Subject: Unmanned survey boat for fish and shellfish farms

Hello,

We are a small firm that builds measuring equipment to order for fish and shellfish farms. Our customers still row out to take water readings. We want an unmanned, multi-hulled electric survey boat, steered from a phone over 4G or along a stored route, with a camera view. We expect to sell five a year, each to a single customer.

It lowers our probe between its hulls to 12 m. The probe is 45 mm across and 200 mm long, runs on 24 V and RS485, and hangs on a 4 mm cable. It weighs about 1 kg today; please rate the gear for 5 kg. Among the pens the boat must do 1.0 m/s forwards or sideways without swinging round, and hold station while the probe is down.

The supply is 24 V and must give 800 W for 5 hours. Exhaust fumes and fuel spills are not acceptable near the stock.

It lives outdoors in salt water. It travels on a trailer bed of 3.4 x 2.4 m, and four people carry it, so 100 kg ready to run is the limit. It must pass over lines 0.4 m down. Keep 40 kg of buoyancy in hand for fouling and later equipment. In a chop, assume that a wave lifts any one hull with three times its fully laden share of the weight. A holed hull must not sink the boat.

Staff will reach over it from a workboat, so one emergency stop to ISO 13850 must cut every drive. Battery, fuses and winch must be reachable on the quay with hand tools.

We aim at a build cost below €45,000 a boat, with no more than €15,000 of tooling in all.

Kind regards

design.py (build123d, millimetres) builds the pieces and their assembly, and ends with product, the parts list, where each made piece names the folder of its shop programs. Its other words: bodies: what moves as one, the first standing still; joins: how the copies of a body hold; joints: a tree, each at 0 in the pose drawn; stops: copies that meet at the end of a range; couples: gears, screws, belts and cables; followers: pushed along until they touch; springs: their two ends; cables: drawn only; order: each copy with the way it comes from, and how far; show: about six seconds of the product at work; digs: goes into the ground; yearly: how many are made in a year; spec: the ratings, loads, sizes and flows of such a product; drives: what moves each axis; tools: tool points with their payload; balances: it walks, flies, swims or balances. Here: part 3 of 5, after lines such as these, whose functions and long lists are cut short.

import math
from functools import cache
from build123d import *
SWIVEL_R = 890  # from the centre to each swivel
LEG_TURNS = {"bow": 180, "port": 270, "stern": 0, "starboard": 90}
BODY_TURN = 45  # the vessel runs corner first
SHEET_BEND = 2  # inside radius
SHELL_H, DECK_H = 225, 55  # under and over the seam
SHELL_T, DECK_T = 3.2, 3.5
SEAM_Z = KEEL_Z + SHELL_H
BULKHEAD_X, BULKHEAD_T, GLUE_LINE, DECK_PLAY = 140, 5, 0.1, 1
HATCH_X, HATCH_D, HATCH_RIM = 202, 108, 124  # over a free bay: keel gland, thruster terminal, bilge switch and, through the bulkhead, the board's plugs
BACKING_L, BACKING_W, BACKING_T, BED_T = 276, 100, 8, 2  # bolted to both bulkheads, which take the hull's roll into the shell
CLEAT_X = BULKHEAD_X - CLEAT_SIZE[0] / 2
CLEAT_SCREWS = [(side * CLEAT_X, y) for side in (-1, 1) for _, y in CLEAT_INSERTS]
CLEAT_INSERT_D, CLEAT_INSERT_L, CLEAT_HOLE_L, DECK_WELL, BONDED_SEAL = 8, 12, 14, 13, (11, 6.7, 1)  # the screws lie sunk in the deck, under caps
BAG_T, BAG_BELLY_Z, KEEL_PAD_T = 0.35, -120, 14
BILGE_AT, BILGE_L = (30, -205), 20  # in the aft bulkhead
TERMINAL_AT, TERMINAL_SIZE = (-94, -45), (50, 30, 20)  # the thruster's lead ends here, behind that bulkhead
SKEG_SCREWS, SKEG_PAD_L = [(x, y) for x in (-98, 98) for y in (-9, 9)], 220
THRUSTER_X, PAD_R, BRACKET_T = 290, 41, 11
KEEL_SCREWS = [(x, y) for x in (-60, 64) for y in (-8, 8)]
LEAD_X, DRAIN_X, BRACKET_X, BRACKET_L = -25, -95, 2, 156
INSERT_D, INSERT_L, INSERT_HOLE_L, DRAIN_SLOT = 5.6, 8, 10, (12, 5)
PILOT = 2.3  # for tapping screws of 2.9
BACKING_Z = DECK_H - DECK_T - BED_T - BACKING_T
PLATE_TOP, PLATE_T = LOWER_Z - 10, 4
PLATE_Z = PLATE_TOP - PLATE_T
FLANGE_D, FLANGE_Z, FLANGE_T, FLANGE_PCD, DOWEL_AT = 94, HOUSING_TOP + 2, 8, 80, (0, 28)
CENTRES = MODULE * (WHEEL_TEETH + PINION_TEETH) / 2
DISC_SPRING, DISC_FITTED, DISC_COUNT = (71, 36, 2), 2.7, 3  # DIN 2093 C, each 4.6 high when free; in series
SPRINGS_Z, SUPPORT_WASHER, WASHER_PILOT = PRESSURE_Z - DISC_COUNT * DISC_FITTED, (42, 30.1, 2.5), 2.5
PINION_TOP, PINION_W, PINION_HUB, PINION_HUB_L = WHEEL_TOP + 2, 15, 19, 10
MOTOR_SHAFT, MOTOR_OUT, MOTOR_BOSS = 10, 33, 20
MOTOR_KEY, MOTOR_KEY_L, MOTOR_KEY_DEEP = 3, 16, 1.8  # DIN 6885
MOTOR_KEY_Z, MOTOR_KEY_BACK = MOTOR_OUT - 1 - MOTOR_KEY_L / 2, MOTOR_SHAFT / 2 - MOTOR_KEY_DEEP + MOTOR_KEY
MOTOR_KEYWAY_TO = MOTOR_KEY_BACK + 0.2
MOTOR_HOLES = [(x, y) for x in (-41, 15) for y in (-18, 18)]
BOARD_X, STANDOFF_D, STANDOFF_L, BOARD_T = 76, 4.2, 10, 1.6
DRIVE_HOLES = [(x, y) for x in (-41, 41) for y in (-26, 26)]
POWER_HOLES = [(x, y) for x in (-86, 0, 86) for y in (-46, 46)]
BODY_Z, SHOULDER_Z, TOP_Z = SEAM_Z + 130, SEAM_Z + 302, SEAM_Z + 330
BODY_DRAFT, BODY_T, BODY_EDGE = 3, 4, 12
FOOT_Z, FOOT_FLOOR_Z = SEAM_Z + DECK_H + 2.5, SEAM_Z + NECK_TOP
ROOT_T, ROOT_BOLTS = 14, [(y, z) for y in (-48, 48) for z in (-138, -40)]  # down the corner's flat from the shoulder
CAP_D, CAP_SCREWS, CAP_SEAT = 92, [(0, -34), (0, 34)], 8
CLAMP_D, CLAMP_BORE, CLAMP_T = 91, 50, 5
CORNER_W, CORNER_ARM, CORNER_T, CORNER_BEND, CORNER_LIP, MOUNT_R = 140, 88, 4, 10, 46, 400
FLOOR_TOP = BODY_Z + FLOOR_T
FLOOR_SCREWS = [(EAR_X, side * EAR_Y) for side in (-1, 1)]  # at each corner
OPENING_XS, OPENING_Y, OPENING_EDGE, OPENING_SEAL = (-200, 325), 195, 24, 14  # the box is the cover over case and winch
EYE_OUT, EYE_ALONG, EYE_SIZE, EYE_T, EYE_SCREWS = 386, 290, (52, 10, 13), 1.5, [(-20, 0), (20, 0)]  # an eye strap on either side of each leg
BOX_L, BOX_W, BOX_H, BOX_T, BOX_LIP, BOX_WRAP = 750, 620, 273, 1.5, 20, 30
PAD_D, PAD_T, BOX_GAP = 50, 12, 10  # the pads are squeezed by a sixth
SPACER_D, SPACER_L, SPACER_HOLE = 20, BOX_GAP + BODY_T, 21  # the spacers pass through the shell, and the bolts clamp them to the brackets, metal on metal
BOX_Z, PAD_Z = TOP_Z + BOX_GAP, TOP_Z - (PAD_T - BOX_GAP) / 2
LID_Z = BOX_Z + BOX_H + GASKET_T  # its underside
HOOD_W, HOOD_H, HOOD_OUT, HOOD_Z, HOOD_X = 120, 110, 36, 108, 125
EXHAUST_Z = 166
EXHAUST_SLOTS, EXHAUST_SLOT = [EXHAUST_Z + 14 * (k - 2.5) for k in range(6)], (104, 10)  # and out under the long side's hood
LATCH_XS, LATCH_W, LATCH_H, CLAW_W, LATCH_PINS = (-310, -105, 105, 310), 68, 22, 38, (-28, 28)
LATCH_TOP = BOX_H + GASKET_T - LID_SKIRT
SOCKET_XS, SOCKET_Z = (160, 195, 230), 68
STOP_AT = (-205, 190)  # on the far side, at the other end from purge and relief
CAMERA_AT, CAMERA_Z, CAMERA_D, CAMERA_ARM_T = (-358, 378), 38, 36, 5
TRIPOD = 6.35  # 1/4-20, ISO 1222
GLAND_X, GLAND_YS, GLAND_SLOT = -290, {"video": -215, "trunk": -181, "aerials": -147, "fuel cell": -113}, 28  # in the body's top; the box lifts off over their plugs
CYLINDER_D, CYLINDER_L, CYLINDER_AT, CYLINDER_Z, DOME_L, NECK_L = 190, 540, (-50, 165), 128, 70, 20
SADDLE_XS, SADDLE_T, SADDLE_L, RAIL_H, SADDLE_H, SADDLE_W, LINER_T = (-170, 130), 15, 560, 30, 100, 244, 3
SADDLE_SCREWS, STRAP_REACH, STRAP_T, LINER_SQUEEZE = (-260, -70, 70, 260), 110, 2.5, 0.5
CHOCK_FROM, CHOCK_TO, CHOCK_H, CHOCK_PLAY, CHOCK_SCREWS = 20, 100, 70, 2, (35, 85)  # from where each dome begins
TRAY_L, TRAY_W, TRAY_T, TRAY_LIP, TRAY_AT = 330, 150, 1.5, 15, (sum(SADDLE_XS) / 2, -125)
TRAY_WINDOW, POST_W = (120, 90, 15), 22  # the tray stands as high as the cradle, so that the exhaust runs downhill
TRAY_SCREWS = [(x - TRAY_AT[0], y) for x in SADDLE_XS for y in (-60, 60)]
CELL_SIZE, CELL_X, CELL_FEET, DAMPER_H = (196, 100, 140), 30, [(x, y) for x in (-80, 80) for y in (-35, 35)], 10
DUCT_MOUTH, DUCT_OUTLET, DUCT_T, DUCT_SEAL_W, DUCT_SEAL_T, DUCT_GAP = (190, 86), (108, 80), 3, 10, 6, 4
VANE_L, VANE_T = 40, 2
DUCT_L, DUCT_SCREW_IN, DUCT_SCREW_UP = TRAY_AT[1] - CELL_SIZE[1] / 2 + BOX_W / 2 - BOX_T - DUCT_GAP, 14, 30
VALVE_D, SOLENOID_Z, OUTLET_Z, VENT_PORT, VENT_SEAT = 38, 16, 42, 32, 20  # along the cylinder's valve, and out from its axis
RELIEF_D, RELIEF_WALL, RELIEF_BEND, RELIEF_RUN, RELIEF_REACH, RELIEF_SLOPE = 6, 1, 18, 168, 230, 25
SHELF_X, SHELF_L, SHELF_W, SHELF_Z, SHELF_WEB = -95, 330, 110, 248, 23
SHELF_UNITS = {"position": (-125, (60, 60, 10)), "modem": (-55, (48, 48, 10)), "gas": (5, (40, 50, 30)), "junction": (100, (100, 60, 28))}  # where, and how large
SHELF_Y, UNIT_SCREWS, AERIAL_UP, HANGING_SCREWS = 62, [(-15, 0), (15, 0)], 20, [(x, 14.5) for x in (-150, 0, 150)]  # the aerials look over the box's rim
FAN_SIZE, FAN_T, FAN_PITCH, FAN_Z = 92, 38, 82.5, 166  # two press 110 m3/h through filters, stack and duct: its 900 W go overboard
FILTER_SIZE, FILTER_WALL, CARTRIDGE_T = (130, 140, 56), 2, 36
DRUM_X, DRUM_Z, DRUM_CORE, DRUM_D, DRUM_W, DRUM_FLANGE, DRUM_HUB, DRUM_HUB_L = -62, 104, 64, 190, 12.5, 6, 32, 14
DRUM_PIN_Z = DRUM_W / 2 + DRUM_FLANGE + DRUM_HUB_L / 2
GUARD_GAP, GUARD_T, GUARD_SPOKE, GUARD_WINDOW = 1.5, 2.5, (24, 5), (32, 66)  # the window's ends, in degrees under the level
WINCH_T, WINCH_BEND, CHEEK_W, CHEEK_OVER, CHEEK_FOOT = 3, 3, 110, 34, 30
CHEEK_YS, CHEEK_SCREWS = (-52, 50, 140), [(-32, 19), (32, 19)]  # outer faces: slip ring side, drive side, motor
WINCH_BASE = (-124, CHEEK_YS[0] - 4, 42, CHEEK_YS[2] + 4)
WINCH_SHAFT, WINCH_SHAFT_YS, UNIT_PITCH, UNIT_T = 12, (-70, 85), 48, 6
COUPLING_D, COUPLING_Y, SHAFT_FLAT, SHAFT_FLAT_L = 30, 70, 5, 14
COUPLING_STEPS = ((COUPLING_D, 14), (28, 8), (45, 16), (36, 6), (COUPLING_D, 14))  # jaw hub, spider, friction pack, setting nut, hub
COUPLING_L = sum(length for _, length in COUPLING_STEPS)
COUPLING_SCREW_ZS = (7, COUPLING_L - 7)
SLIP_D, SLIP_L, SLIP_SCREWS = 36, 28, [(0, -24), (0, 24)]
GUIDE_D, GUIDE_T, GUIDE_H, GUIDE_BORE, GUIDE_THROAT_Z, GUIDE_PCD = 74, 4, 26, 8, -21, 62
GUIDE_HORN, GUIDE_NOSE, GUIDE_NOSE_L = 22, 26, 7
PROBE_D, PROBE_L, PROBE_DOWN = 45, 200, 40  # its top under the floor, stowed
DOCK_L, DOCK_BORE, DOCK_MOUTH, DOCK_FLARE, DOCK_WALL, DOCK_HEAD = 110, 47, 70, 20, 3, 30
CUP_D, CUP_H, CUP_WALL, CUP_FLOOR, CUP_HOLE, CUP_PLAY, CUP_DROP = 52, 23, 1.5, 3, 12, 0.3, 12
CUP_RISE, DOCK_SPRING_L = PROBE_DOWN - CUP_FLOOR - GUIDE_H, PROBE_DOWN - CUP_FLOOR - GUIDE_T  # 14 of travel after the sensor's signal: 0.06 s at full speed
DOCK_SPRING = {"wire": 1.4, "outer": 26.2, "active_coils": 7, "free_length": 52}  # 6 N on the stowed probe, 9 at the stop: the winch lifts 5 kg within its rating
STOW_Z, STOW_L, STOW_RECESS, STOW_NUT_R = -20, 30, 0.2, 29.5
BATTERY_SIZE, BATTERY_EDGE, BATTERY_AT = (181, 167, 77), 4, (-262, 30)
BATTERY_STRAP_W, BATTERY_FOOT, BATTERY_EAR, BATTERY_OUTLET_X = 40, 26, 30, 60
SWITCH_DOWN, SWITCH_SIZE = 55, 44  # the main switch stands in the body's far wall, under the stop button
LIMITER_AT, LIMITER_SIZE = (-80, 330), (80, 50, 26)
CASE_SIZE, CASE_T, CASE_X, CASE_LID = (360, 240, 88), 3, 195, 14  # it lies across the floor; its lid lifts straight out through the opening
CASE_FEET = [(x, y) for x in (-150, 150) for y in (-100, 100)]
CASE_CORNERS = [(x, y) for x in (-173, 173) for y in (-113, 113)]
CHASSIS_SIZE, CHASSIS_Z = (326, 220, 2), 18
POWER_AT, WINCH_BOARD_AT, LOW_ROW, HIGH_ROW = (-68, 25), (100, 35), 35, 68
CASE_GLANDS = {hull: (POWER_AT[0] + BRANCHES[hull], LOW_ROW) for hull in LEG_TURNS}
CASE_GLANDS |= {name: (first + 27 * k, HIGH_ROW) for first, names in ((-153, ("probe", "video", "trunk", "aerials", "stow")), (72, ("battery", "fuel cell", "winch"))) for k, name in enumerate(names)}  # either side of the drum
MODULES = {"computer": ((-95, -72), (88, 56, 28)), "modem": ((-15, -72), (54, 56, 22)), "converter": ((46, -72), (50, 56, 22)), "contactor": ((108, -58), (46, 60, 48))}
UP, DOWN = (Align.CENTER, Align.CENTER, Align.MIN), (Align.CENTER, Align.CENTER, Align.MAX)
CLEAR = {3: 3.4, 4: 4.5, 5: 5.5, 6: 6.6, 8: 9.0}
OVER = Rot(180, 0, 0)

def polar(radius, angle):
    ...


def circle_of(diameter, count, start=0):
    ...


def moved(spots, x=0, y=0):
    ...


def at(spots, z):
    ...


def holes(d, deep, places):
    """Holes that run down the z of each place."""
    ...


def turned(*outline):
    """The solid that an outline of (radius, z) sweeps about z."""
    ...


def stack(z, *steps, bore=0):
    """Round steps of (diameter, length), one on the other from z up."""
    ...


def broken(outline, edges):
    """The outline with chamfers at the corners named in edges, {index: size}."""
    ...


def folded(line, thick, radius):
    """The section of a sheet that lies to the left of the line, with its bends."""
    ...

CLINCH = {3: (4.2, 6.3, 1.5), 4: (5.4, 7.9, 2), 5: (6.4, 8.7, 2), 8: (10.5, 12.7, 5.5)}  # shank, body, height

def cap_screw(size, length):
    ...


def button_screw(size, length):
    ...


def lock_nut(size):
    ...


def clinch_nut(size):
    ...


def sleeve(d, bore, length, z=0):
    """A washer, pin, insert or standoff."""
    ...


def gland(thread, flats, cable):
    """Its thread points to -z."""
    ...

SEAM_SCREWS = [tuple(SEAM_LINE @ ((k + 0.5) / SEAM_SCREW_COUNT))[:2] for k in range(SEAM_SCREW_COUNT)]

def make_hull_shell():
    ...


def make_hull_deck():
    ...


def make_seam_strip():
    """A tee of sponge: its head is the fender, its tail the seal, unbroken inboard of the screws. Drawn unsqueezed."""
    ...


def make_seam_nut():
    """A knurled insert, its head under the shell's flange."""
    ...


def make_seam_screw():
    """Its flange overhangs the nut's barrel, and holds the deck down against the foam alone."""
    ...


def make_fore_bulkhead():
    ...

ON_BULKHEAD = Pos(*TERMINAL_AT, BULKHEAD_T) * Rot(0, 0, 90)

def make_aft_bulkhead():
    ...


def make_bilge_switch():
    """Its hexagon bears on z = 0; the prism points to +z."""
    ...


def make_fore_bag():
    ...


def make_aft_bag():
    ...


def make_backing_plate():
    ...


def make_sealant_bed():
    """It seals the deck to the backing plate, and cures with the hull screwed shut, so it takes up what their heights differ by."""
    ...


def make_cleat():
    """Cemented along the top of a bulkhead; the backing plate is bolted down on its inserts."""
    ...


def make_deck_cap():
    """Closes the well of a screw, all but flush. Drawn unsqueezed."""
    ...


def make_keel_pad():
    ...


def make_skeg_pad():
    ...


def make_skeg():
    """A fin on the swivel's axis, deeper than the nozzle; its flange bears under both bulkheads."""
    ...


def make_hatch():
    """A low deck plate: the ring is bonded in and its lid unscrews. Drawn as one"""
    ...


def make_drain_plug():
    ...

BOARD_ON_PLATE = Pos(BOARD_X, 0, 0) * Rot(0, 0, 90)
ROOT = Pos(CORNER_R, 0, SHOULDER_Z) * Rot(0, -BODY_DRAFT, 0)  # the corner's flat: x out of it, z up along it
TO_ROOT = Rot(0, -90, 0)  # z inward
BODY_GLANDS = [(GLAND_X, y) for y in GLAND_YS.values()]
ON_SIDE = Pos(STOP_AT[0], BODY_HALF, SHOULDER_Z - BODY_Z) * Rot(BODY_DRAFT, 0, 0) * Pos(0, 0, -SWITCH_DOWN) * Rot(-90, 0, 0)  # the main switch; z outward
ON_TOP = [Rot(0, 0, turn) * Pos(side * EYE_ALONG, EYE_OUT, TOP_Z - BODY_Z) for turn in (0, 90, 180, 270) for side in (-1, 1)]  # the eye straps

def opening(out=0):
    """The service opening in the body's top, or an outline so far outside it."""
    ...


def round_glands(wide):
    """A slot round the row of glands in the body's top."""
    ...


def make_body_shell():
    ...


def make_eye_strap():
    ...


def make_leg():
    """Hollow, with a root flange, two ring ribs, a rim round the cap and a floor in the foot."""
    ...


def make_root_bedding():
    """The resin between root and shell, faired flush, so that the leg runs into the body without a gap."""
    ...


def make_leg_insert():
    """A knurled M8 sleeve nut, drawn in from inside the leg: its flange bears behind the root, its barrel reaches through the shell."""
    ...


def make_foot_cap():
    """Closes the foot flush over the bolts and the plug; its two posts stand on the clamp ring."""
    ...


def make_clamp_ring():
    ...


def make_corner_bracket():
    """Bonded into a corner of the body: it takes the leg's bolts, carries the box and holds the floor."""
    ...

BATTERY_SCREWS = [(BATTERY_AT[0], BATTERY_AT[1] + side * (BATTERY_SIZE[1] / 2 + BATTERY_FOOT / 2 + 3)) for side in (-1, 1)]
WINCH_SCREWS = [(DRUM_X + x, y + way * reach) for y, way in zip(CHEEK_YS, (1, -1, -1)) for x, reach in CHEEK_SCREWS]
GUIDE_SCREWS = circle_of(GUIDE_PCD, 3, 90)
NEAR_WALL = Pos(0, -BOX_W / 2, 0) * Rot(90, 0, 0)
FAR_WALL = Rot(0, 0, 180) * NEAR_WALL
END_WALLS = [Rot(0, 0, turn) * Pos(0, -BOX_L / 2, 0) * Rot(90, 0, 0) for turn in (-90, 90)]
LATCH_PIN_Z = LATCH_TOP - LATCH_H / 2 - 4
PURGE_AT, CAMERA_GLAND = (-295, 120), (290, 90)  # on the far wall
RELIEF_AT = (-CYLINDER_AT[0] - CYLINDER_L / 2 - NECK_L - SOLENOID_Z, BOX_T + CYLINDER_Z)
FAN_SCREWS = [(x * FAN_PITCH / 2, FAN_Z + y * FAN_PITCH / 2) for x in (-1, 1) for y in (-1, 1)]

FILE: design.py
@cache
def make_camera_bracket():
    reach = CAMERA_AT[1] - BOX_W / 2 - BOX_T
    with BuildPart() as bracket:
        extrude(Plane.YZ * folded([(reach + 14, 0), (0, 0), (0, -34)], CAMERA_ARM_T, 1.5 * CAMERA_ARM_T), amount=11, both=True)
        holes(CLEAR[6], CAMERA_ARM_T, [Pos(0, reach, 0)])
    return bracket.part


@cache
def make_camera():
    """On its ball foot, looking along -x."""
    with BuildPart() as camera:
        add(stack(0, (18, 6), (11, 16)))
        with Locations(Pos(18, 0, 35) * Rot(0, -90, 0)):
            add(turned((0, 0), (CAMERA_D / 2 - 4, 0), (CAMERA_D / 2, 4), (CAMERA_D / 2, 36), (12, 36), (10, 33), (0, 34)))
        add(stack(50, (6, 18)))  # whip of its radio
        holes(TRIPOD, 10, [OVER])
    return camera.part


@cache
def make_box_pad():
    """Drawn unsqueezed."""
    with BuildPart() as pad:
        Cylinder(PAD_D / 2, PAD_T, align=UP)
        holes(SPACER_D, PAD_T, [OVER])
    return pad.part


@cache
def make_cable_collar():
    """Closes the slot in the box's floor against the body. Drawn unsqueezed."""
    with BuildPart() as collar:
        extrude(round_glands(PAD_D), amount=PAD_T)
        extrude(round_glands(GLAND_SLOT), amount=PAD_T, mode=Mode.SUBTRACT)
    return collar.part


@cache
def make_body_gasket():
    """Keeps spray from the service opening. Drawn unsqueezed and solid"""
    with BuildPart() as gasket:
        extrude(opening(OPENING_SEAL), amount=-OPENING_SEAL)
        extrude(opening(), amount=-OPENING_SEAL, mode=Mode.SUBTRACT)
    return gasket.part


@cache
def make_service_socket():
    """With its cap on."""
    with BuildPart() as socket:
        add(stack(-14, (16, 14), (22, 3), (19, 11)))
        chamfer(socket.edges().group_by(Axis.Z)[-1], 2)
    return socket.part


@cache
def make_stop_button():
    return turned((0, -12), (11, -12), (11, 0), (14.5, 0), (14.5, 12), (9, 12), (9, 18), (20, 18), (20, 26), (15, 31), (0, 32))


@cache
def make_stop_contacts():
    with BuildPart() as block:
        Box(30, 40, 40, align=DOWN)
        holes(22, 12, [Pos()])
    return block.part


@cache
def make_fan():
    """Frame, hub, struts and finger guard; it lies on z = 0, and reaches and blows down."""
    with BuildPart() as fan:
        with BuildSketch():
            RectangleRounded(FAN_SIZE, FAN_SIZE, 5)
            Circle(FAN_SIZE / 2 - 2, mode=Mode.SUBTRACT)
            Circle(18)
        extrude(amount=-FAN_T)
        for turn in (0, 90):
            with Locations(Pos(), Pos(0, 0, 3 - FAN_T)):
                Box(FAN_SIZE - 2, 4, 3, rotation=(0, 0, turn), align=DOWN)
        for d in (50, 63, 76):
            add(stack(-FAN_T, (d + 1.5, 1.5), bore=d - 1.5))
        with Locations((0, 0, -FAN_T / 2 - 1)):
            with PolarLocations(29, 7):
                Box(27, 18, 1.2, rotation=(40, 0, 0))
        holes(CLEAR[4], FAN_T, at(moved(FAN_SCREWS, 0, -FAN_Z), 0))
    return fan.part


FILTER_UP = (FILTER_SIZE[1] - FAN_SIZE) / 2  # its floor is level with the fan's, and drains through it


@cache
def make_filter_housing():
    """Its back lies on the fan's outlet at z = 0; the cartridge pushes into its open side."""
    wide, high, deep = FILTER_SIZE
    with BuildPart() as housing:
        with Locations((0, FILTER_UP, 0)):
            Box(wide, high, deep, align=DOWN)
        with Locations((0, FILTER_UP, -FILTER_WALL)):
            Box(wide - 2 * FILTER_WALL, high - 2 * FILTER_WALL, deep, align=DOWN, mode=Mode.SUBTRACT)
        holes(FAN_SIZE - 4, FILTER_WALL, [Pos()])
        holes(CLEAR[4], FILTER_WALL, at(moved(FAN_SCREWS, 0, -FAN_Z), 0))
        holes(7.5, deep, at(moved(FAN_SCREWS, 0, -FAN_Z), -FILTER_WALL))
    return housing.part


@cache
def make_filter_cartridge():
    """A mist mat and a pleated salt filter in a foam frame. Drawn unsqueezed, its pleats as grooves"""
    wide, high = (side - 2 * FILTER_WALL + 1 for side in FILTER_SIZE[:2])
    with BuildPart() as cartridge:
        Box(wide, high, CARTRIDGE_T, align=UP)
        with GridLocations(12, 0, 9, 1):
            Box(6, high - 20, CARTRIDGE_T / 2, align=UP, mode=Mode.SUBTRACT)
    return cartridge.part


# ---- Fuel system

STRAP_SCREWS = [CYLINDER_AT[1] + side * STRAP_REACH for side in (-1, 1)]
TRAY_YS = sorted({TRAY_AT[1] + y for _, y in TRAY_SCREWS})
SADDLE_PILOT, SADDLE_PILOT_L = 3.8, 20
SADDLE_PILOTS = [Pos(x, y, 0) * Rot(turn, 0, 0) for xs, y, turn in ((SADDLE_SCREWS, 0, 90), (STRAP_SCREWS, SADDLE_H, -90), (TRAY_YS, SADDLE_H, -90)) for x in xs]


@cache
def make_saddle():
    """A cradle for the cylinder and two posts for the fuel cell's tray, on a rail that spans the floor. x runs across the box, y up."""
    a, b = CYLINDER_AT[1] - SADDLE_W / 2, CYLINDER_AT[1] + SADDLE_W / 2
    with BuildPart() as saddle:
        with BuildSketch() as outline:
            Polygon((-SADDLE_L / 2, 0), (b, 0), (b, SADDLE_H), (a, SADDLE_H), (a, RAIL_H), (-SADDLE_L / 2, RAIL_H), align=None)
            with Locations(*[(y, SADDLE_H / 2) for y in TRAY_YS]):
                Rectangle(POST_W, SADDLE_H)
            fillet([v for v in outline.vertices() if abs(v.Y - RAIL_H) < 0.1 and v.X > 1 - SADDLE_L / 2], 10)
            with Locations((CYLINDER_AT[1], CYLINDER_Z)):
                Circle(CYLINDER_D / 2 + LINER_T - LINER_SQUEEZE, mode=Mode.SUBTRACT)
        extrude(amount=SADDLE_T / 2, both=True)
        holes(SADDLE_PILOT, SADDLE_PILOT_L, SADDLE_PILOTS)
    return saddle.part


@cache
def make_saddle_liner():
    """Drawn unsqueezed: the strap pulls the cylinder into it."""
    bore = CYLINDER_D - 2 * LINER_SQUEEZE
    with BuildPart() as liner:
        add(stack(-SADDLE_T / 2, (bore + 2 * LINER_T, SADDLE_T), bore=bore))
        split(bisect_by=Plane.XZ.offset(CYLINDER_Z - SADDLE_H + 4))
    return liner.part


CHOCK_PILOTS = [Pos(x, 0, 0) * Rot(90, 0, 0) for x in CHOCK_SCREWS]


@cache
def make_cylinder_chock():
    """Stops the cylinder lengthwise under a dome. x runs outward, y up."""
    with BuildPart() as chock:
        with BuildSketch():
            Polygon((CHOCK_FROM, 0), (CHOCK_TO, 0), (CHOCK_TO, RAIL_H), (DOME_L, CHOCK_H), (CHOCK_FROM, CHOCK_H), align=None)
            with Locations((0, CYLINDER_Z)):
                Ellipse(DOME_L + CHOCK_PLAY, CYLINDER_D / 2 + CHOCK_PLAY, mode=Mode.SUBTRACT)
        extrude(amount=SADDLE_T / 2, both=True)
        holes(SADDLE_PILOT, SADDLE_PILOT_L, CHOCK_PILOTS)
    return chock.part


@cache
def make_cylinder_strap():
    """A sprung T-bolt on top draws its halves together with 400 N, and follows the cylinder as it swells. Drawn as one"""
    r, drop = CYLINDER_D / 2, CYLINDER_Z - SADDLE_H
    with BuildPart() as strap:
        with BuildSketch():
            with BuildLine():
                Polyline((r, 0), (r, -drop), (SADDLE_W / 2, -drop), (SADDLE_W / 2, STRAP_T - drop), (r + STRAP_T, STRAP_T - drop), (r + STRAP_T, 0))
                mirror(about=Plane.YZ)
                for radius in (r, r + STRAP_T):
                    CenterArc((0, 0), radius, 0, 180)
            make_face()
            with Locations((0, r + 7)):
                Rectangle(36, 14)  # lugs
                Rectangle(20, 20, mode=Mode.SUBTRACT)  # take-up
        extrude(amount=SADDLE_T / 2, both=True)
        with Locations(Pos(0, r + 8.5, 0) * Rot(0, 90, 0)):
            add(stack(-18, (6, 36), (13, 26), (11, 7), (6, 10)))  # bolt, spring, nut
        holes(5.2, STRAP_T, [Pos(side * STRAP_REACH, -drop, 0) * Rot(90, 0, 0) for side in (-1, 1)])
    return strap.part


@cache
def make_hydrogen_cylinder():
    r, straight = CYLINDER_D / 2, CYLINDER_L / 2 - DOME_L
    with BuildPart() as cylinder:
        for wall, mode in ((0, Mode.ADD), (9, Mode.SUBTRACT)):
            with BuildSketch(Plane.XZ):
                Rectangle(2 * (r - wall), 2 * straight)
                with Locations((0, -straight), (0, straight)):
                    Ellipse(r - wall, DOME_L - wall)
                split(bisect_by=Plane.YZ)
            revolve(axis=Axis.Z, mode=mode)
        add(stack(CYLINDER_L / 2 - 6, (36, NECK_L + 6)))
        holes(18, NECK_L + 15, [Pos(0, 0, CYLINDER_L / 2 + NECK_L)])  # M18 x 1.5
    return cylinder.part


SOLENOID, RELIEF_PORT = Pos(0, -VALVE_D / 2, SOLENOID_Z) * Rot(90, 0, 0), Pos(0, 0, SOLENOID_Z) * Rot(-90, 0, 0)  # z outward


@cache
def make_regulator():
    """Cylinder valve and regulator in one. Its outlet points to -y; the reliefs of both stages share the vent port on +y."""
    with BuildPart() as regulator:
        add(stack(-20, (18, 20), (VALVE_D, 55), (22, 10), (42, 12)))
        with Locations(Pos(0, 0, OUTLET_Z) * Rot(90, 0, 0)):
            add(stack(0, (11, 32)))
        with Locations(Pos(0, 0, 25) * Rot(0, -90, 0)):
            add(stack(0, (10, 24), (26, 10)))  # gauge
        with Locations(RELIEF_PORT):
            add(stack(0, (14, VENT_PORT)))
        holes(RELIEF_D, VENT_PORT - VENT_SEAT, [RELIEF_PORT * Pos(0, 0, VENT_PORT)])
        holes(12, 11, [SOLENOID])  # M12 x 1
    return regulator.part


@cache
def make_relief_pipe():
    """From the vent port out through the far wall, then along it and past the lid's corner: it blows outboard, away from the stop button."""
    with BuildPart() as pipe:
        with BuildLine(Plane.YZ) as path:
            FilletPolyline((0, 0), (RELIEF_RUN, 0), (RELIEF_RUN, RELIEF_REACH), radius=RELIEF_BEND)
        with BuildSketch(Plane.XZ):
            Circle(RELIEF_D / 2)
            Circle(RELIEF_D / 2 - RELIEF_WALL, mode=Mode.SUBTRACT)
        sweep(path=path.line)
    return pipe.part


@cache
def make_relief_cap():
    """Keeps the rain out, and blows off. Drawn unstretched."""
    with BuildPart() as cap:
        add(stack(-10, (RELIEF_D + 2, 11)))
        holes(RELIEF_D - 0.2, 10, [Pos()])
    return cap.part


@cache
def make_cell_tray():
    y = TRAY_W / 2
    with BuildPart() as tray:
        extrude(Plane.YZ * folded([(-y, TRAY_LIP), (-y, 0), (y, 0), (y, TRAY_LIP)], TRAY_T, SHEET_BEND), amount=TRAY_L / 2, both=True)
        holes(CLEAR[5], TRAY_T, at(TRAY_SCREWS, TRAY_T))
        holes(CLEAR[4], TRAY_T, at(moved(CELL_FEET, CELL_X), TRAY_T))
        with BuildSketch():
            with Locations((CELL_X, 0)):
                RectangleRounded(*TRAY_WINDOW)
        extrude(amount=TRAY_T, mode=Mode.SUBTRACT)
    return tray.part


ON_CELL = Pos(0, -CELL_SIZE[1] / 2, CELL_SIZE[2] / 2) * Rot(90, 0, 0)  # its fans' side: y up, z out of it
CELL_Z = BOX_T + SADDLE_H + TRAY_T + DAMPER_H
DUCT_END = Pos(HOOD_X - TRAY_AT[0] - CELL_X, EXHAUST_Z - CELL_Z - CELL_SIZE[2] / 2, DUCT_L)
DUCT_SCREWS = [Pos(side * CELL_SIZE[0] / 2, up * DUCT_SCREW_UP, -DUCT_SCREW_IN) * Rot(0, side * 90, 0) for side in (-1, 1) for up in (-1, 1)]


def duct_frame(size, wide, thick):
    """A frame round an opening of this size, from z = 0 up."""
    with BuildPart() as frame:
        with BuildSketch():
            RectangleRounded(size[0] + 2 * wide, size[1] + 2 * wide, 5 + wide)
            RectangleRounded(*size, 5, mode=Mode.SUBTRACT)
        extrude(amount=thick)
    return frame.part


def duct_form(wall):
    """The room in the duct; with wall, its outside."""
    with BuildPart() as form:
        for place, (wide, high) in ((Pos(0, 0, DUCT_T), DUCT_MOUTH), (DUCT_END * Pos(0, 0, -DUCT_T), DUCT_OUTLET)):
            with BuildSketch(Plane(place)):
                RectangleRounded(wide + 2 * wall, high + 2 * wall, 5 + wall)
        loft(ruled=True)
    return form.part


@cache
def make_exhaust_duct():
    """Leads all that the stack's fans blow to the hood in the near wall. Vanes behind the slots catch splash, and its floor falls 6 degrees to the lowest slot."""
    flange = DUCT_END * Pos(0, 0, -DUCT_T)
    slope = math.degrees(math.atan(DUCT_END.position.Y / DUCT_L))
    with BuildPart() as vanes:
        with Locations(*[flange * Pos(0, (a + b) / 2 - EXHAUST_Z, 0) * Rot(-slope, 0, 0) for a, b in zip(EXHAUST_SLOTS, EXHAUST_SLOTS[1:])]):
            Box(2 * DUCT_MOUTH[0], VANE_T, 2 * VANE_L)
        add(duct_form(DUCT_T / 2), mode=Mode.INTERSECT)
    with BuildPart() as duct:
        add(duct_form(DUCT_T))
        add(duct_form(0), mode=Mode.SUBTRACT)
        add(vanes.part)
        add(duct_frame(DUCT_MOUTH, (CELL_SIZE[0] - DUCT_MOUTH[0]) / 2 + DUCT_T, DUCT_T))
        add(flange * duct_frame(DUCT_OUTLET, DUCT_SEAL_W, DUCT_T))
        with Locations(*[(side * (CELL_SIZE[0] + DUCT_T) / 2, 0, 0) for side in (-1, 1)]):
            Box(DUCT_T, 2 * DUCT_SCREW_UP + 16, DUCT_SCREW_IN + 8, align=DOWN)  # ears
        holes(CLEAR[3], DUCT_T, [place * OVER for place in DUCT_SCREWS])
    return duct.part


@cache
def make_duct_seal():
    """Drawn unsqueezed."""
    return duct_frame(DUCT_OUTLET, DUCT_SEAL_W, DUCT_SEAL_T)


@cache
def make_fuel_cell():
    """Air-cooled stack with its two fans and its converter."""
    long, wide, high = CELL_SIZE
    with BuildPart() as cell:
        Box(long, wide, high, align=UP)
        fillet(cell.edges().filter_by(Axis.Y), 8)
        fans = [ON_CELL * Pos(x, 0, 0) for x in (-long / 4, long / 4)]
        holes(84, 12, fans)
        with Locations(*fans):
            Cylinder(17, 12, align=DOWN)
        with Locations(*[(x, wide / 2, high / 2) for x in range(-80, 81, 16)]):
            Box(8, 8, high - 30, mode=Mode.SUBTRACT)  # cathode air
        with Locations(*[Pos(long / 2, 0, z) * Rot(0, 90, 0) for z in (high - 50, high - 25)]):
            Cylinder(5, 10, align=UP)  # hydrogen in, purge out
        holes(4, 8, [place * OVER for place in at(CELL_FEET, 0)])
        holes(3, 7, [ON_CELL * place for place in DUCT_SCREWS])
    return cell.part


@cache
def make_damper():
    with BuildPart() as damper:
        add(stack(0, (15, DAMPER_H), (4, 6)))
        holes(4, 5.5, [OVER])
    return damper.part


@cache
def make_gas_valve():
    """The cylinder valve's solenoid. It shuts ahead of the regulator, so nothing in the box is fed while it is dead."""
    return stack(-10, (12, 10), (18, 5), (26, 32))


@cache
def make_shelf():
    """Hangs from the near wall's lip, and carries aerials, gas sensor and junction box just under the lid. y = 0 outside that wall."""
    lip = BOX_H + BOX_T - SHELF_Z
    with BuildPart() as shelf:
        extrude(Plane.YZ * folded([(SHELF_W, -15), (SHELF_W, 0), (SHELF_WEB, 0), (SHELF_WEB, lip), (BOX_LIP / 2, lip)], BOX_T, SHEET_BEND), amount=SHELF_L / 2, both=True)
        holes(CLEAR[3], BOX_T, at([spot for x, _ in SHELF_UNITS.values() for spot in moved(UNIT_SCREWS, x, SHELF_Y)], 0) + at(HANGING_SCREWS, lip))
    return shelf.part


@cache
def housed_unit(size, corner, fins=0):
    """A bought unit in its own housing, with two M3 threads underneath."""
    long, wide, high = size
    with BuildPart() as unit:
        with BuildSketch():
            RectangleRounded(long, wide, corner)
        extrude(amount=high)
        fillet(unit.edges().group_by(Axis.Z)[-1], min(corner, high) / 2)
        if fins:
            with Locations((0, 0, high)):
                with GridLocations(long / (fins + 2), 0, fins, 1):
                    Box(3, wide, 5, align=DOWN, mode=Mode.SUBTRACT)
        holes(3, 7, [place * OVER for place in at(UNIT_SCREWS, 0)])
    return unit.part


@cache
def make_contactor():
    long, wide, high = MODULES["contactor"][1]
    with BuildPart() as contactor:
        Box(long, wide, 8, align=UP)
        Cylinder(long / 2 - 2, high - 10, align=UP)
        with Locations((0, -10), (0, 10)):
            Cylinder(4, high, align=UP)  # its two studs
        holes(3, 7, [place * OVER for place in at(UNIT_SCREWS, 0)])
    return contactor.part


# ---- Winch. A cheek's outer face lies on y = 0, its foot on z = 0.

AXIS_H = DRUM_Z - WINCH_T
ON_CHEEK = Pos(0, 0, AXIS_H) * Rot(90, 0, 0)  # z out of its outer face
UNIT_BOLTS = [(-UNIT_PITCH / 2, 0), (UNIT_PITCH / 2, 0)]


def cheek(pattern):
    with BuildPart() as bracket:
        extrude(Plane.YZ * folded([(0, AXIS_H + CHEEK_OVER), (0, 0), (CHEEK_FOOT, 0)], WINCH_T, WINCH_BEND), amount=CHEEK_W / 2, both=True)
        fillet(bracket.edges().filter_by(Axis.Y).group_by(Axis.Z)[-1], 10)
        holes(CLINCH[5][0], WINCH_T, at(CHEEK_SCREWS, WINCH_T))
        for d, spots in pattern:
            holes(d, WINCH_T, [ON_CHEEK * place for place in at(spots, 0)])
    return bracket.part


@cache
def make_bearing_cheek():
    return cheek(((WINCH_SHAFT + 4, [(0, 0)]), (CLINCH[5][0], UNIT_BOLTS), (CLEAR[3], SLIP_SCREWS)))


@cache
def make_motor_cheek():
    return cheek(((MOTOR_BOSS + 0.5, [(0, 0)]), (CLEAR[5], [(-x, y) for x, y in MOTOR_HOLES])))


@cache
def make_winch_base():
    x0, y0, x1, y1 = WINCH_BASE
    with BuildPart() as base:
        with BuildSketch():
            with Locations(((x0 + x1) / 2, (y0 + y1) / 2)):
                RectangleRounded(x1 - x0, y1 - y0, 8)
        extrude(amount=WINCH_T)
        for d, spots in ((CLEAR[5], WINCH_SCREWS + GUIDE_SCREWS), (GUIDE_NOSE + 0.5, [(0, 0)])):
            holes(d, WINCH_T, at(spots, WINCH_T))
    return base.part


def drum_outline():
    inner, outer = DRUM_W / 2, DRUM_W / 2 + DRUM_FLANGE
    line = [(WINCH_SHAFT / 2, -outer), (DRUM_D / 2, -outer), (DRUM_D / 2, -inner), (DRUM_CORE / 2, -inner), (DRUM_CORE / 2, inner), (DRUM_D / 2, inner), (DRUM_D / 2, outer)]
    return broken(line + [(DRUM_HUB / 2, outer), (DRUM_HUB / 2, outer + DRUM_HUB_L), (WINCH_SHAFT / 2, outer + DRUM_HUB_L)], {1: 0.5, 6: 0.5, 8: 0.5})


LINE_HOLE = (DRUM_CORE / 2 + 4, 0)


@cache
def make_drum():
    with BuildPart() as drum:
        add(turned(*drum_outline()))
        holes(4, DRUM_HUB + 2, [Pos(DRUM_HUB / 2 + 1, 0, DRUM_PIN_Z) * Rot(0, 90, 0)])
        holes(6, DRUM_FLANGE, at([LINE_HOLE], -DRUM_W / 2))  # the line's end passes to the slip ring; its plug pulls out if the whole line is drawn off
    return drum.part


@cache
def make_drum_guard():
    """A hoop closer to the flanges than the line is thick, so slack turns stay on the drum. It stands on the drive side's cheek; +y is down."""
    bore, side, (wide, thick) = DRUM_D + 2 * GUARD_GAP, DRUM_W / 2 + DRUM_FLANGE, GUARD_SPOKE
    spokes, foot = side + GUARD_GAP, CHEEK_YS[1] - WINCH_T
    with BuildPart() as guard:
        with BuildSketch(Plane.XY.offset(spokes)):
            Circle(bore / 2 + GUARD_T)
            Rectangle(wide, 2 * DRUM_D, mode=Mode.INTERSECT)
            Rectangle(wide, DRUM_HUB + 6, mode=Mode.SUBTRACT)
        extrude(amount=thick)
        add(stack(-side, (bore + 2 * GUARD_T, side + spokes + thick), bore=bore))
        with Locations(*at(SLIP_SCREWS, spokes)):
            Box(wide, 10, foot - spokes, align=UP)
        holes(PILOT, 12, at(SLIP_SCREWS, foot))
        with BuildSketch():
            Polygon((0, 0), *[polar(DRUM_D, turn) for turn in GUARD_WINDOW], align=None)
        extrude(amount=DRUM_W / 2 + 1, both=True, mode=Mode.SUBTRACT)
    return guard.part


def shaft_outline():
    a, b, r = *WINCH_SHAFT_YS, WINCH_SHAFT / 2 - 0.01
    return broken([(0, a), (r, a), (r, b), (0, b)], {1: 0.8, 2: 0.8})


@cache
def make_drum_shaft():
    with BuildPart() as shaft:
        add(turned(*shaft_outline()))
        holes(4, WINCH_SHAFT + 2, [Pos(WINCH_SHAFT / 2 + 1, 0, DRUM_PIN_Z) * Rot(0, 90, 0)])
        with Locations((SHAFT_FLAT + WINCH_SHAFT / 2, 0, WINCH_SHAFT_YS[1])):
            Box(WINCH_SHAFT, WINCH_SHAFT, SHAFT_FLAT_L, align=DOWN, mode=Mode.SUBTRACT)  # for the coupling's screw
    return shaft.part

def guide_bore():
    """From the top down: a funnel that the line clears on every layer, the throat, and a bell mouth."""
    r = GUIDE_BORE / 2
    return [(r + 7, GUIDE_NOSE_L), (r, GUIDE_THROAT_Z + 1), (r, GUIDE_THROAT_Z - 1), (r + 0.5, 2 - GUIDE_H), (r + 2, -GUIDE_H)]


def guide_nose():
    """It stands through floor and winch base, and keeps the line off their edges."""
    return [(GUIDE_NOSE / 2 - 0.5, GUIDE_NOSE_L), (GUIDE_NOSE / 2, GUIDE_NOSE_L - 0.5), (GUIDE_NOSE / 2, 0)]


def guide_horn():
    """It centres the dock's spring, and stops the cup."""
    return [(GUIDE_HORN / 2 - 1, -GUIDE_H), (GUIDE_HORN / 2, 1 - GUIDE_H), (GUIDE_HORN / 2, -GUIDE_T), (GUIDE_D / 2, -GUIDE_T), (GUIDE_D / 2, 0)]


@cache
def make_line_guide():
    with BuildPart() as guide:
        add(turned(*guide_bore(), *guide_horn(), *guide_nose()[::-1]))
        holes(CLEAR[5], GUIDE_T, at(GUIDE_SCREWS, 0))
    return guide.part


TO_STOW = Rot(0, 0, -90)  # the sensor lies toward the grommet
STOW_FLAT = TO_STOW * Pos(GUIDE_D / 2, 0, STOW_Z) * Rot(0, 90, 0)  # z outward


@cache
def make_probe_dock():
    """A flared tube that catches the probe and holds it upright; the cup slides in its wider upper bore."""
    ledge, knee, low, wide = -PROBE_DOWN - CUP_DROP, DOCK_FLARE - DOCK_L, DOCK_BORE / 2, CUP_D / 2
    inside = [(wide + 0.5, -GUIDE_T), (wide, -GUIDE_T - 0.5), (wide, ledge), (low, ledge), (low, knee), (DOCK_MOUTH / 2, -DOCK_L)]
    outside = [(DOCK_MOUTH / 2 + DOCK_WALL, -DOCK_L), (low + DOCK_WALL, knee), (wide + DOCK_WALL, ledge - DOCK_WALL), (wide + DOCK_WALL, -DOCK_HEAD - 8), (GUIDE_D / 2, -DOCK_HEAD), (GUIDE_D / 2, -GUIDE_T)]
    with BuildPart() as dock:
        add(turned(*inside, *outside))
        with Locations(STOW_FLAT):
            Cylinder(8.5, 4, align=DOWN)  # seat of the sensor's nut
        holes(8.4, GUIDE_D / 4, [STOW_FLAT])
        with Locations(TO_STOW * Pos(STOW_NUT_R + 1.8, 0, -GUIDE_T)):
            Box(4.4, 13.4, 8 - STOW_Z - GUIDE_T, align=DOWN, mode=Mode.SUBTRACT)  # its second nut drops in here
        holes(SADDLE_PILOT, SADDLE_PILOT_L, at(GUIDE_SCREWS, -GUIDE_T))
    return dock.part


def cup_outline():
    """From the rim down its inside, and up its outside."""
    r, hole = CUP_D / 2 - CUP_PLAY, CUP_HOLE / 2
    return broken([(r - CUP_WALL, CUP_H), (r - CUP_WALL, CUP_FLOOR), (hole, CUP_FLOOR), (hole, 0), (r, 0), (r, CUP_H)], {2: 1, 3: 1, 4: 0.3, 5: 0.3})


@cache
def make_dock_cup():
    """The rising probe lifts it against the spring, and the stow sensor sees its wall from the side."""
    return turned(*cup_outline())


@cache
def make_dock_spring():
    return stack(0, (DOCK_SPRING["outer"], DOCK_SPRING_L), bore=DOCK_SPRING["outer"] - 2 * DOCK_SPRING["wire"])


@cache
def make_bearing_unit():
    with BuildPart() as unit:
        with BuildSketch():
            SlotCenterToCenter(UNIT_PITCH, 14)
            Circle(18)
        extrude(amount=UNIT_T)
        Cylinder(17, 11, align=UP)
        holes(19.1, 11, [OVER])
        holes(CLEAR[5], UNIT_T, at(UNIT_BOLTS, UNIT_T))
    return unit.part


def radial(radius, z):
    """The place of a set screw's top, on +x."""
    return Pos(radius, 0, z) * Rot(0, 90, 0)


UNIT_SET_SCREW, ROTOR_SET_SCREW = Rot(0, 0, 90) * radial(WINCH_SHAFT / 2 + 3.99, 14.3), Rot(0, 0, -90) * radial(WINCH_SHAFT / 2 + 4.99, SLIP_L)
COUPLING_SCREWS = [radial(seat + 10, z) for seat, z in zip((SHAFT_FLAT, MOTOR_KEY_BACK), COUPLING_SCREW_ZS)]


@cache
def make_bearing_unit_ring():
    with BuildPart() as ring:
        add(stack(0.5, (19, 17), bore=WINCH_SHAFT))
        holes(4, 6, [UNIT_SET_SCREW])
    return ring.part


@cache
def make_slip_ring_rotor():
    with BuildPart() as rotor:
        add(stack(3, (22, SLIP_L + 2), bore=WINCH_SHAFT))
        holes(4, 8, [ROTOR_SET_SCREW * Pos(0, 0, 1)])
    return rotor.part


@cache
def make_slip_ring():
    with BuildPart() as ring:
        with BuildSketch():
            SlotCenterToCenter(2 * SLIP_SCREWS[1][1], 10, rotation=90)
        extrude(amount=5)
        Cylinder(SLIP_D / 2, SLIP_L - 4, align=UP)
        holes(22.2, SLIP_L, [OVER])
        holes(3, 5, at(SLIP_SCREWS, 5))
    return ring.part


@cache
def make_coupling():
    """It slips at 8 N m, so a snagged probe draws line off the drum at 93 to 210 N, and spares the worm gear. Drawn as one"""
    drum_side = WINCH_SHAFT_YS[1] + 1 - COUPLING_Y
    with BuildPart() as coupling:
        add(stack(0, *COUPLING_STEPS, bore=MOTOR_SHAFT))
        holes(WINCH_SHAFT, drum_side, [OVER])
        with Locations((0, 0, COUPLING_L)):
            Box(MOTOR_KEYWAY_TO, MOTOR_KEY, COUPLING_L / 2, align=(Align.MIN, Align.CENTER, Align.MAX), mode=Mode.SUBTRACT)
        holes(5, COUPLING_D / 2, [place * Pos(0, 0, 2) for place in COUPLING_SCREWS])
    return coupling.part


@cache
def make_probe():
    """It hangs from z = 0; a slotted guard stands round its sensors."""
    r = PROBE_D / 2
    with BuildPart() as probe:
        add(turned(*broken([(0, 0), (r, 0), (r, -PROBE_L), (r - 2, -PROBE_L), (r - 2, 60 - PROBE_L), (0, 60 - PROBE_L)], {1: 1.5})))
        with Locations(*at(circle_of(20, 3), 60 - PROBE_L)):
            Cylinder(5, 42, align=DOWN)  # temperature, salinity, oxygen
        with Locations((0, 0, 30 - PROBE_L)):
            with PolarLocations(r, 6):
                Box(8, 10, 40, mode=Mode.SUBTRACT)
    return probe.part


# ---- Battery and electronics case


@cache
def make_battery():
    long, wide, high = BATTERY_SIZE
    with BuildPart() as battery:
        Box(long, wide, high, align=UP)
        fillet(battery.edges(), BATTERY_EDGE)
        with Locations((BATTERY_OUTLET_X, wide / 2, high / 2)):
            Box(22, 20, 14)  # its outlet
    return battery.part


@cache
def make_battery_liner():
    long, wide, z = BATTERY_SIZE
    with BuildPart() as liner:
        for plane, x in ((Plane.XZ, long / 2), (Plane.YZ, wide / 2)):
            extrude(plane * folded([(-x, z - BATTERY_EAR), (-x, z), (x, z), (x, z - BATTERY_EAR)], LINER_T, BATTERY_EDGE), amount=BATTERY_STRAP_W / 2, both=True)
    return liner.part


@cache
def make_battery_strap():
    """A cross: two legs with feet, and two ears over the battery's ends."""
    x, y, z = BATTERY_SIZE[0] / 2 + LINER_T + 0.1, BATTERY_SIZE[1] / 2 + LINER_T + 0.1, BATTERY_SIZE[2] + LINER_T
    legs = [(-y - BATTERY_FOOT, 0), (-y, 0), (-y, z), (y, z), (y, 0), (y + BATTERY_FOOT, 0)]
    with BuildPart() as strap:
        extrude(Plane.YZ * folded(legs, BOX_T, SHEET_BEND), amount=BATTERY_STRAP_W / 2, both=True)
        extrude(Plane.XZ * folded([(-x, z - BATTERY_EAR), (-x, z), (x, z), (x, z - BATTERY_EAR)], BOX_T, SHEET_BEND), amount=BATTERY_STRAP_W / 2, both=True)
        holes(CLINCH[5][0], BOX_T, at(moved(BATTERY_SCREWS, -BATTERY_AT[0], -BATTERY_AT[1]), BOX_T))
    return strap.part


@cache
def make_switch_knob():
    with BuildPart() as knob:
        add(stack(-12, (22, 12), (36, 8)))
        with BuildSketch(Plane.XY.offset(8)):
            SlotOverall(34, 9)
        extrude(amount=14)
    return knob.part


@cache
def make_switch_contacts():
    with BuildPart() as block:
        Box(SWITCH_SIZE, SWITCH_SIZE, SWITCH_SIZE, align=UP)
        fillet(block.edges().filter_by(Axis.Z), 4)
        holes(22, 12, [OVER])
    return block.part


def case_gland(name):
    x, z = CASE_GLANDS[name]
    return Pos(x, CASE_SIZE[1] / 2, z) * Rot(-90, 0, 0)


@cache
def make_case():
    long, wide, high = CASE_SIZE
    with BuildPart() as case:
        with BuildSketch():
            RectangleRounded(long, wide, 7)
        extrude(amount=high)
        with BuildSketch(Plane.XY.offset(CASE_T)):
            RectangleRounded(long - 2 * CASE_T, wide - 2 * CASE_T, 4)
            with Locations(*CASE_CORNERS):
                Circle(6, mode=Mode.SUBTRACT)
        extrude(amount=high, mode=Mode.SUBTRACT)
        with Locations(*CASE_FEET):
            Cylinder(7, CHASSIS_Z, align=UP)
        holes(5, 8, at(CASE_FEET, CHASSIS_Z) + [place * OVER for place in at(CASE_FEET, 0)])
        holes(4, 12, at(CASE_CORNERS, high))
        holes(16, CASE_T, [case_gland(name) for name in CASE_GLANDS])
    return case.part


@cache
def make_case_lid():
    long, wide, _ = CASE_SIZE
    with BuildPart() as lid:
        with BuildSketch():
            RectangleRounded(long, wide, 7)
        extrude(amount=CASE_LID)
        with BuildSketch():
            RectangleRounded(long - 2 * CASE_T, wide - 2 * CASE_T, 4)
            with Locations(*CASE_CORNERS):
                Circle(6, mode=Mode.SUBTRACT)
        extrude(amount=CASE_LID - CASE_T, mode=Mode.SUBTRACT)
        holes(CLEAR[4], CASE_LID, at(CASE_CORNERS, CASE_LID))
    return lid.part


CHASSIS_STANDOFFS = moved(POWER_HOLES, *POWER_AT) + moved(DRIVE_HOLES, *WINCH_BOARD_AT)
MODULE_SCREWS = [spot for place, _ in MODULES.values() for spot in moved(UNIT_SCREWS, *place)]


@cache
def make_chassis_plate():
    long, wide, thick = CHASSIS_SIZE
    with BuildPart() as plate:
        with BuildSketch():
            RectangleRounded(long, wide, 6)
        extrude(amount=thick)
        for d, spots in ((CLEAR[5], CASE_FEET), (STANDOFF_D, CHASSIS_STANDOFFS), (CLEAR[3], MODULE_SCREWS)):
            holes(d, thick, at(spots, thick))
    return plate.part


# ---- Where things stand

LEGS = [Rot(0, 0, turn) for turn in LEG_TURNS.values()]
SPINDLES = [leg * Pos(SWIVEL_R, 0, SEAM_Z) for leg in LEGS]
FEET = [leg * Pos(SWIVEL_R, 0, FOOT_FLOOR_Z) for leg in LEGS]
HULLS = [Pos(spindle.position) for spindle in SPINDLES]
KEELS = [hull * Pos(THRUSTER_X, 0, -SHELL_H) for hull in HULLS]
THRUSTERS = [keel * Plane((0, 0, -BRACKET_T - PAD_R), x_dir=(0, 1, 0), z_dir=(1, 0, 0)).location for keel in KEELS]
ACROSS = Plane.YZ.location  # z along x
SWIVEL_MOTOR = Pos(0, CENTRES, PLATE_TOP) * OVER
PINION = Pos(0, CENTRES, PINION_TOP)
AFT_BULKHEAD = Pos(BULKHEAD_X, 0, 0) * ACROSS
BILGE, TERMINAL = AFT_BULKHEAD * Pos(*BILGE_AT, 0), AFT_BULKHEAD * ON_BULKHEAD
DISCS = [Pos(0, 0, SPRINGS_Z + (k + k % 2) * DISC_FITTED) * Rot(180 * (k % 2), 0, 0) for k in range(DISC_COUNT)][::-1]  # face to face, from the top
HULL_BOARD = Pos(0, 0, PLATE_Z + STANDOFF_L) * BOARD_ON_PLATE
BODY = Rot(0, 0, BODY_TURN)
FLOOR = BODY * Pos(0, 0, FLOOR_TOP)
CASE = FLOOR * Pos(CASE_X, 0, 0) * Rot(0, 0, 90)
CHASSIS_TOP, BOARD_Z = CHASSIS_Z + CHASSIS_SIZE[2], CHASSIS_Z + STANDOFF_L
POWER, WINCH_BOARD = CASE * Pos(*POWER_AT, BOARD_Z), CASE * Pos(*WINCH_BOARD_AT, BOARD_Z) * Rot(0, 0, 180)
DRUM = FLOOR * Pos(DRUM_X, 0, DRUM_Z) * Rot(-90, 0, 0)
COUPLING = DRUM * Pos(0, 0, COUPLING_Y)
CHEEKS = [FLOOR * Pos(DRUM_X, y, WINCH_T) * Rot(0, 0, turn) for y, turn in zip(CHEEK_YS, (0, 180, 180))]
UNITS = [place * ON_CHEEK for place in CHEEKS[:2]]
SLIP_RING = UNITS[0] * Pos(0, 0, -WINCH_T) * OVER
WINCH_MOTOR = FLOOR * Pos(DRUM_X, CHEEK_YS[2], DRUM_Z) * Rot(90, 0, 0)
BODY_RIM = BODY * Pos(0, 0, BODY_Z)
SWITCH, EYES = BODY_RIM * ON_SIDE, [BODY_RIM * place for place in ON_TOP]
SWITCH_BLOCK = SWITCH * Pos(0, 0, -BODY_T) * OVER
PROBE_Z = BODY_Z - PROBE_DOWN
LIMITER = FLOOR * Pos(*LIMITER_AT, 0)
BATTERY = FLOOR * Pos(*BATTERY_AT, 0)
BOX = BODY * Pos(0, 0, BOX_Z)
BOX_FLOOR = BOX * Pos(0, 0, BOX_T)
WALLS, ENDS = [BOX * NEAR_WALL, BOX * FAR_WALL], [BOX * wall for wall in END_WALLS]
SADDLES = [BOX_FLOOR * Pos(x, 0, 0) * ACROSS for x in SADDLE_XS]
CRADLES = [saddle * Pos(CYLINDER_AT[1], CYLINDER_Z, 0) for saddle in SADDLES]
CYLINDER = BOX_FLOOR * Pos(*CYLINDER_AT, CYLINDER_Z) * Rot(0, 90, 0)
REGULATOR = CYLINDER * Pos(0, 0, CYLINDER_L / 2 + NECK_L)
TRAY = BOX_FLOOR * Pos(*TRAY_AT, SADDLE_H)
CELL = TRAY * Pos(CELL_X, 0, TRAY_T + DAMPER_H)
DUCT = CELL * ON_CELL
RELIEF = BOX * Pos(-RELIEF_AT[0], CYLINDER_AT[1] + VENT_SEAT, RELIEF_AT[1]) * Rot(0, 90 - RELIEF_SLOPE, 0)
FILTERS = [end * Pos(0, FAN_Z, -BOX_T - FAN_T) for end in ENDS]
LID = BODY * Pos(0, 0, LID_Z)
BOTH_WAYS = [Rot(0, 0, turn) for turn in (0, 180)]
SHELF = BOX * Pos(SHELF_X, -BOX_W / 2, SHELF_Z)
ON_SHELF = {name: SHELF * Pos(x, SHELF_Y, 0) for name, (x, _) in SHELF_UNITS.items()}
AERIALS = [ON_SHELF[name] * Pos(0, 0, AERIAL_UP) for name in ("position", "modem")]
IN_CASE = {name: CASE * Pos(*place, CHASSIS_TOP) for name, (place, _) in MODULES.items()}
STOP = WALLS[1] * Pos(-STOP_AT[0], STOP_AT[1], 0)
CAMERA = BOX * Pos(*CAMERA_AT, CAMERA_Z) * Rot(0, 0, -BODY_TURN)
TOP_GLANDS = [BODY * place for place in at(BODY_GLANDS, TOP_Z)]
WALL_GLANDS = [WALLS[1] * Pos(*spot, 0) for spot in (PURGE_AT, CAMERA_GLAND, RELIEF_AT)]
LATCHES = [wall * Pos(x, LATCH_TOP, 0) for wall in WALLS for x in LATCH_XS]
SOCKETS = [WALLS[0] * Pos(x, SOCKET_Z, 0) for x in SOCKET_XS]
BEHIND_WALL = Pos(0, 0, -BOX_T) * OVER


def on(frames, places, shape):
    """A copy at each place in each frame."""
    return [frame * place * shape for frame in frames for place in places]


def under(spots, z):
    """Places for screws that go in upward."""
    return [place * OVER for place in at(spots, z)]


def z_at(*heights):
    return [Pos(0, 0, z) for z in heights]


if __name__ == "__main__":
    here = [Pos()]
    rivets = [Pos(x + pin, LATCH_PIN_Z, 2) for x in LATCH_XS for pin in LATCH_PINS]
    roots = [ROOT * Pos(0, y, z) * TO_ROOT for y, z in ROOT_BOLTS]
    assembly = Compound(children=[
        # Body and legs
        BODY_RIM * make_body_shell(),  # Body shell-1
        *on(EYES, here, make_eye_strap()),  # Eye strap
        *on(EYES, at(EYE_SCREWS, EYE_T), button_screw(4, 12)),  # Eye screw
        *on(EYES, under(EYE_SCREWS, -BODY_T), sleeve(12, 4.3, 1)),  # Eye washer
        *on(EYES, under(EYE_SCREWS, -BODY_T - 1), lock_nut(4)),  # Eye nut
        *on(LEGS, here, make_corner_bracket()),  # Corner bracket
        *on(LEGS, at(FLOOR_SCREWS, FLOOR_TOP + CORNER_T), clinch_nut(5)),  # Corner nut
        *on(LEGS, here, make_leg()),  # Leg
        *on(LEGS, here, make_root_bedding()),  # Root bedding
        *on(LEGS, roots, make_leg_insert()),  # Leg insert
        *on(LEGS, [place * Pos(0, 0, BODY_T + CORNER_T) for place in roots], cap_screw(8, 20)),  # Leg bolt, nylon patch
        *on(FEET, here, make_clamp_ring()),  # Clamp ring
        *on(FEET, at(circle_of(FLANGE_PCD, 6), CLAMP_T), cap_screw(6, 22)),  # Foot bolt, thread lock
        *on(FEET, z_at(CLAMP_T), make_foot_cap()),  # Foot cap
        *on(FEET, at(CAP_SCREWS, CLAMP_T + CAP_SEAT), cap_screw(4, 16)),  # Cap screw
        # Hulls
        *on(HULLS, here, make_hull_shell()),  # Hull shell
        *on(HULLS, here, make_hull_deck()),  # Hull deck
        *on(HULLS, here, make_seam_strip()),  # Seam strip
        *on(HULLS, at(SEAM_SCREWS, 0), make_seam_nut()),  # Seam nut
        *on(HULLS, at(SEAM_SCREWS, DECK_T), make_seam_screw()),  # Seam screw, nylon patch
        *on(HULLS, [Pos(-BULKHEAD_X - BULKHEAD_T, 0, 0) * ACROSS], make_fore_bulkhead()),  # Fore bulkhead
        *on(HULLS, [AFT_BULKHEAD], make_aft_bulkhead()),  # Aft bulkhead
        *on(HULLS, [BILGE], make_bilge_switch()),  # Bilge switch
        *on(HULLS, [TERMINAL], housed_unit(TERMINAL_SIZE, 3)),  # Thruster terminal
        *on([hull * TERMINAL for hull in HULLS], under(UNIT_SCREWS, -BULKHEAD_T), button_screw(3, 10)),  # Terminal screw, nylon patch
        *on(HULLS, here, make_fore_bag()),  # Fore buoyancy bag
        *on(HULLS, here, make_aft_bag()),  # Aft buoyancy bag
        *on(HULLS, at([(-CLEAT_X, 0), (CLEAT_X, 0)], BACKING_Z), make_cleat()),  # Cleat
        *on(HULLS, under(CLEAT_SCREWS, BACKING_Z), sleeve(CLEAT_INSERT_D, 6, CLEAT_INSERT_L)),  # Cleat insert
        *on(HULLS, at(CLEAT_SCREWS, BACKING_Z + BACKING_T), sleeve(*BONDED_SEAL)),  # Bonded seal
        *on(HULLS, at(CLEAT_SCREWS, BACKING_Z + BACKING_T + BONDED_SEAL[2]), button_screw(6, 20)),  # Cleat screw, nylon patch
        *on(HULLS, at(CLEAT_SCREWS, DECK_H), make_deck_cap()),  # Deck cap
        *on(HULLS, z_at(BACKING_Z + BACKING_T), make_sealant_bed()),  # Sealant bed
        *on(HULLS, z_at(BACKING_Z), make_backing_plate()),  # Backing plate
        *on(HULLS, [Pos(HATCH_X, 0, DECK_H)], make_hatch()),  # Hatch
        *on(KEELS, z_at(SHELL_T), make_keel_pad()),  # Keel pad
        *on(KEELS, [Pos(LEAD_X, 0, SHELL_T + KEEL_PAD_T)], gland(12, 15, 4)),  # Keel gland
        *on(KEELS, [Pos(DRAIN_X, 0, 0)], make_drain_plug()),  # Drain plug
        *on(HULLS, z_at(SHELL_T - SHELL_H), make_skeg_pad()),  # Skeg pad
        *on(HULLS, at(moved(KEEL_SCREWS, THRUSTER_X) + SKEG_SCREWS, SHELL_T - SHELL_H), sleeve(INSERT_D, 4, INSERT_L)),  # Pad insert
        *on(HULLS, z_at(-SHELL_H), make_skeg()),  # Skeg
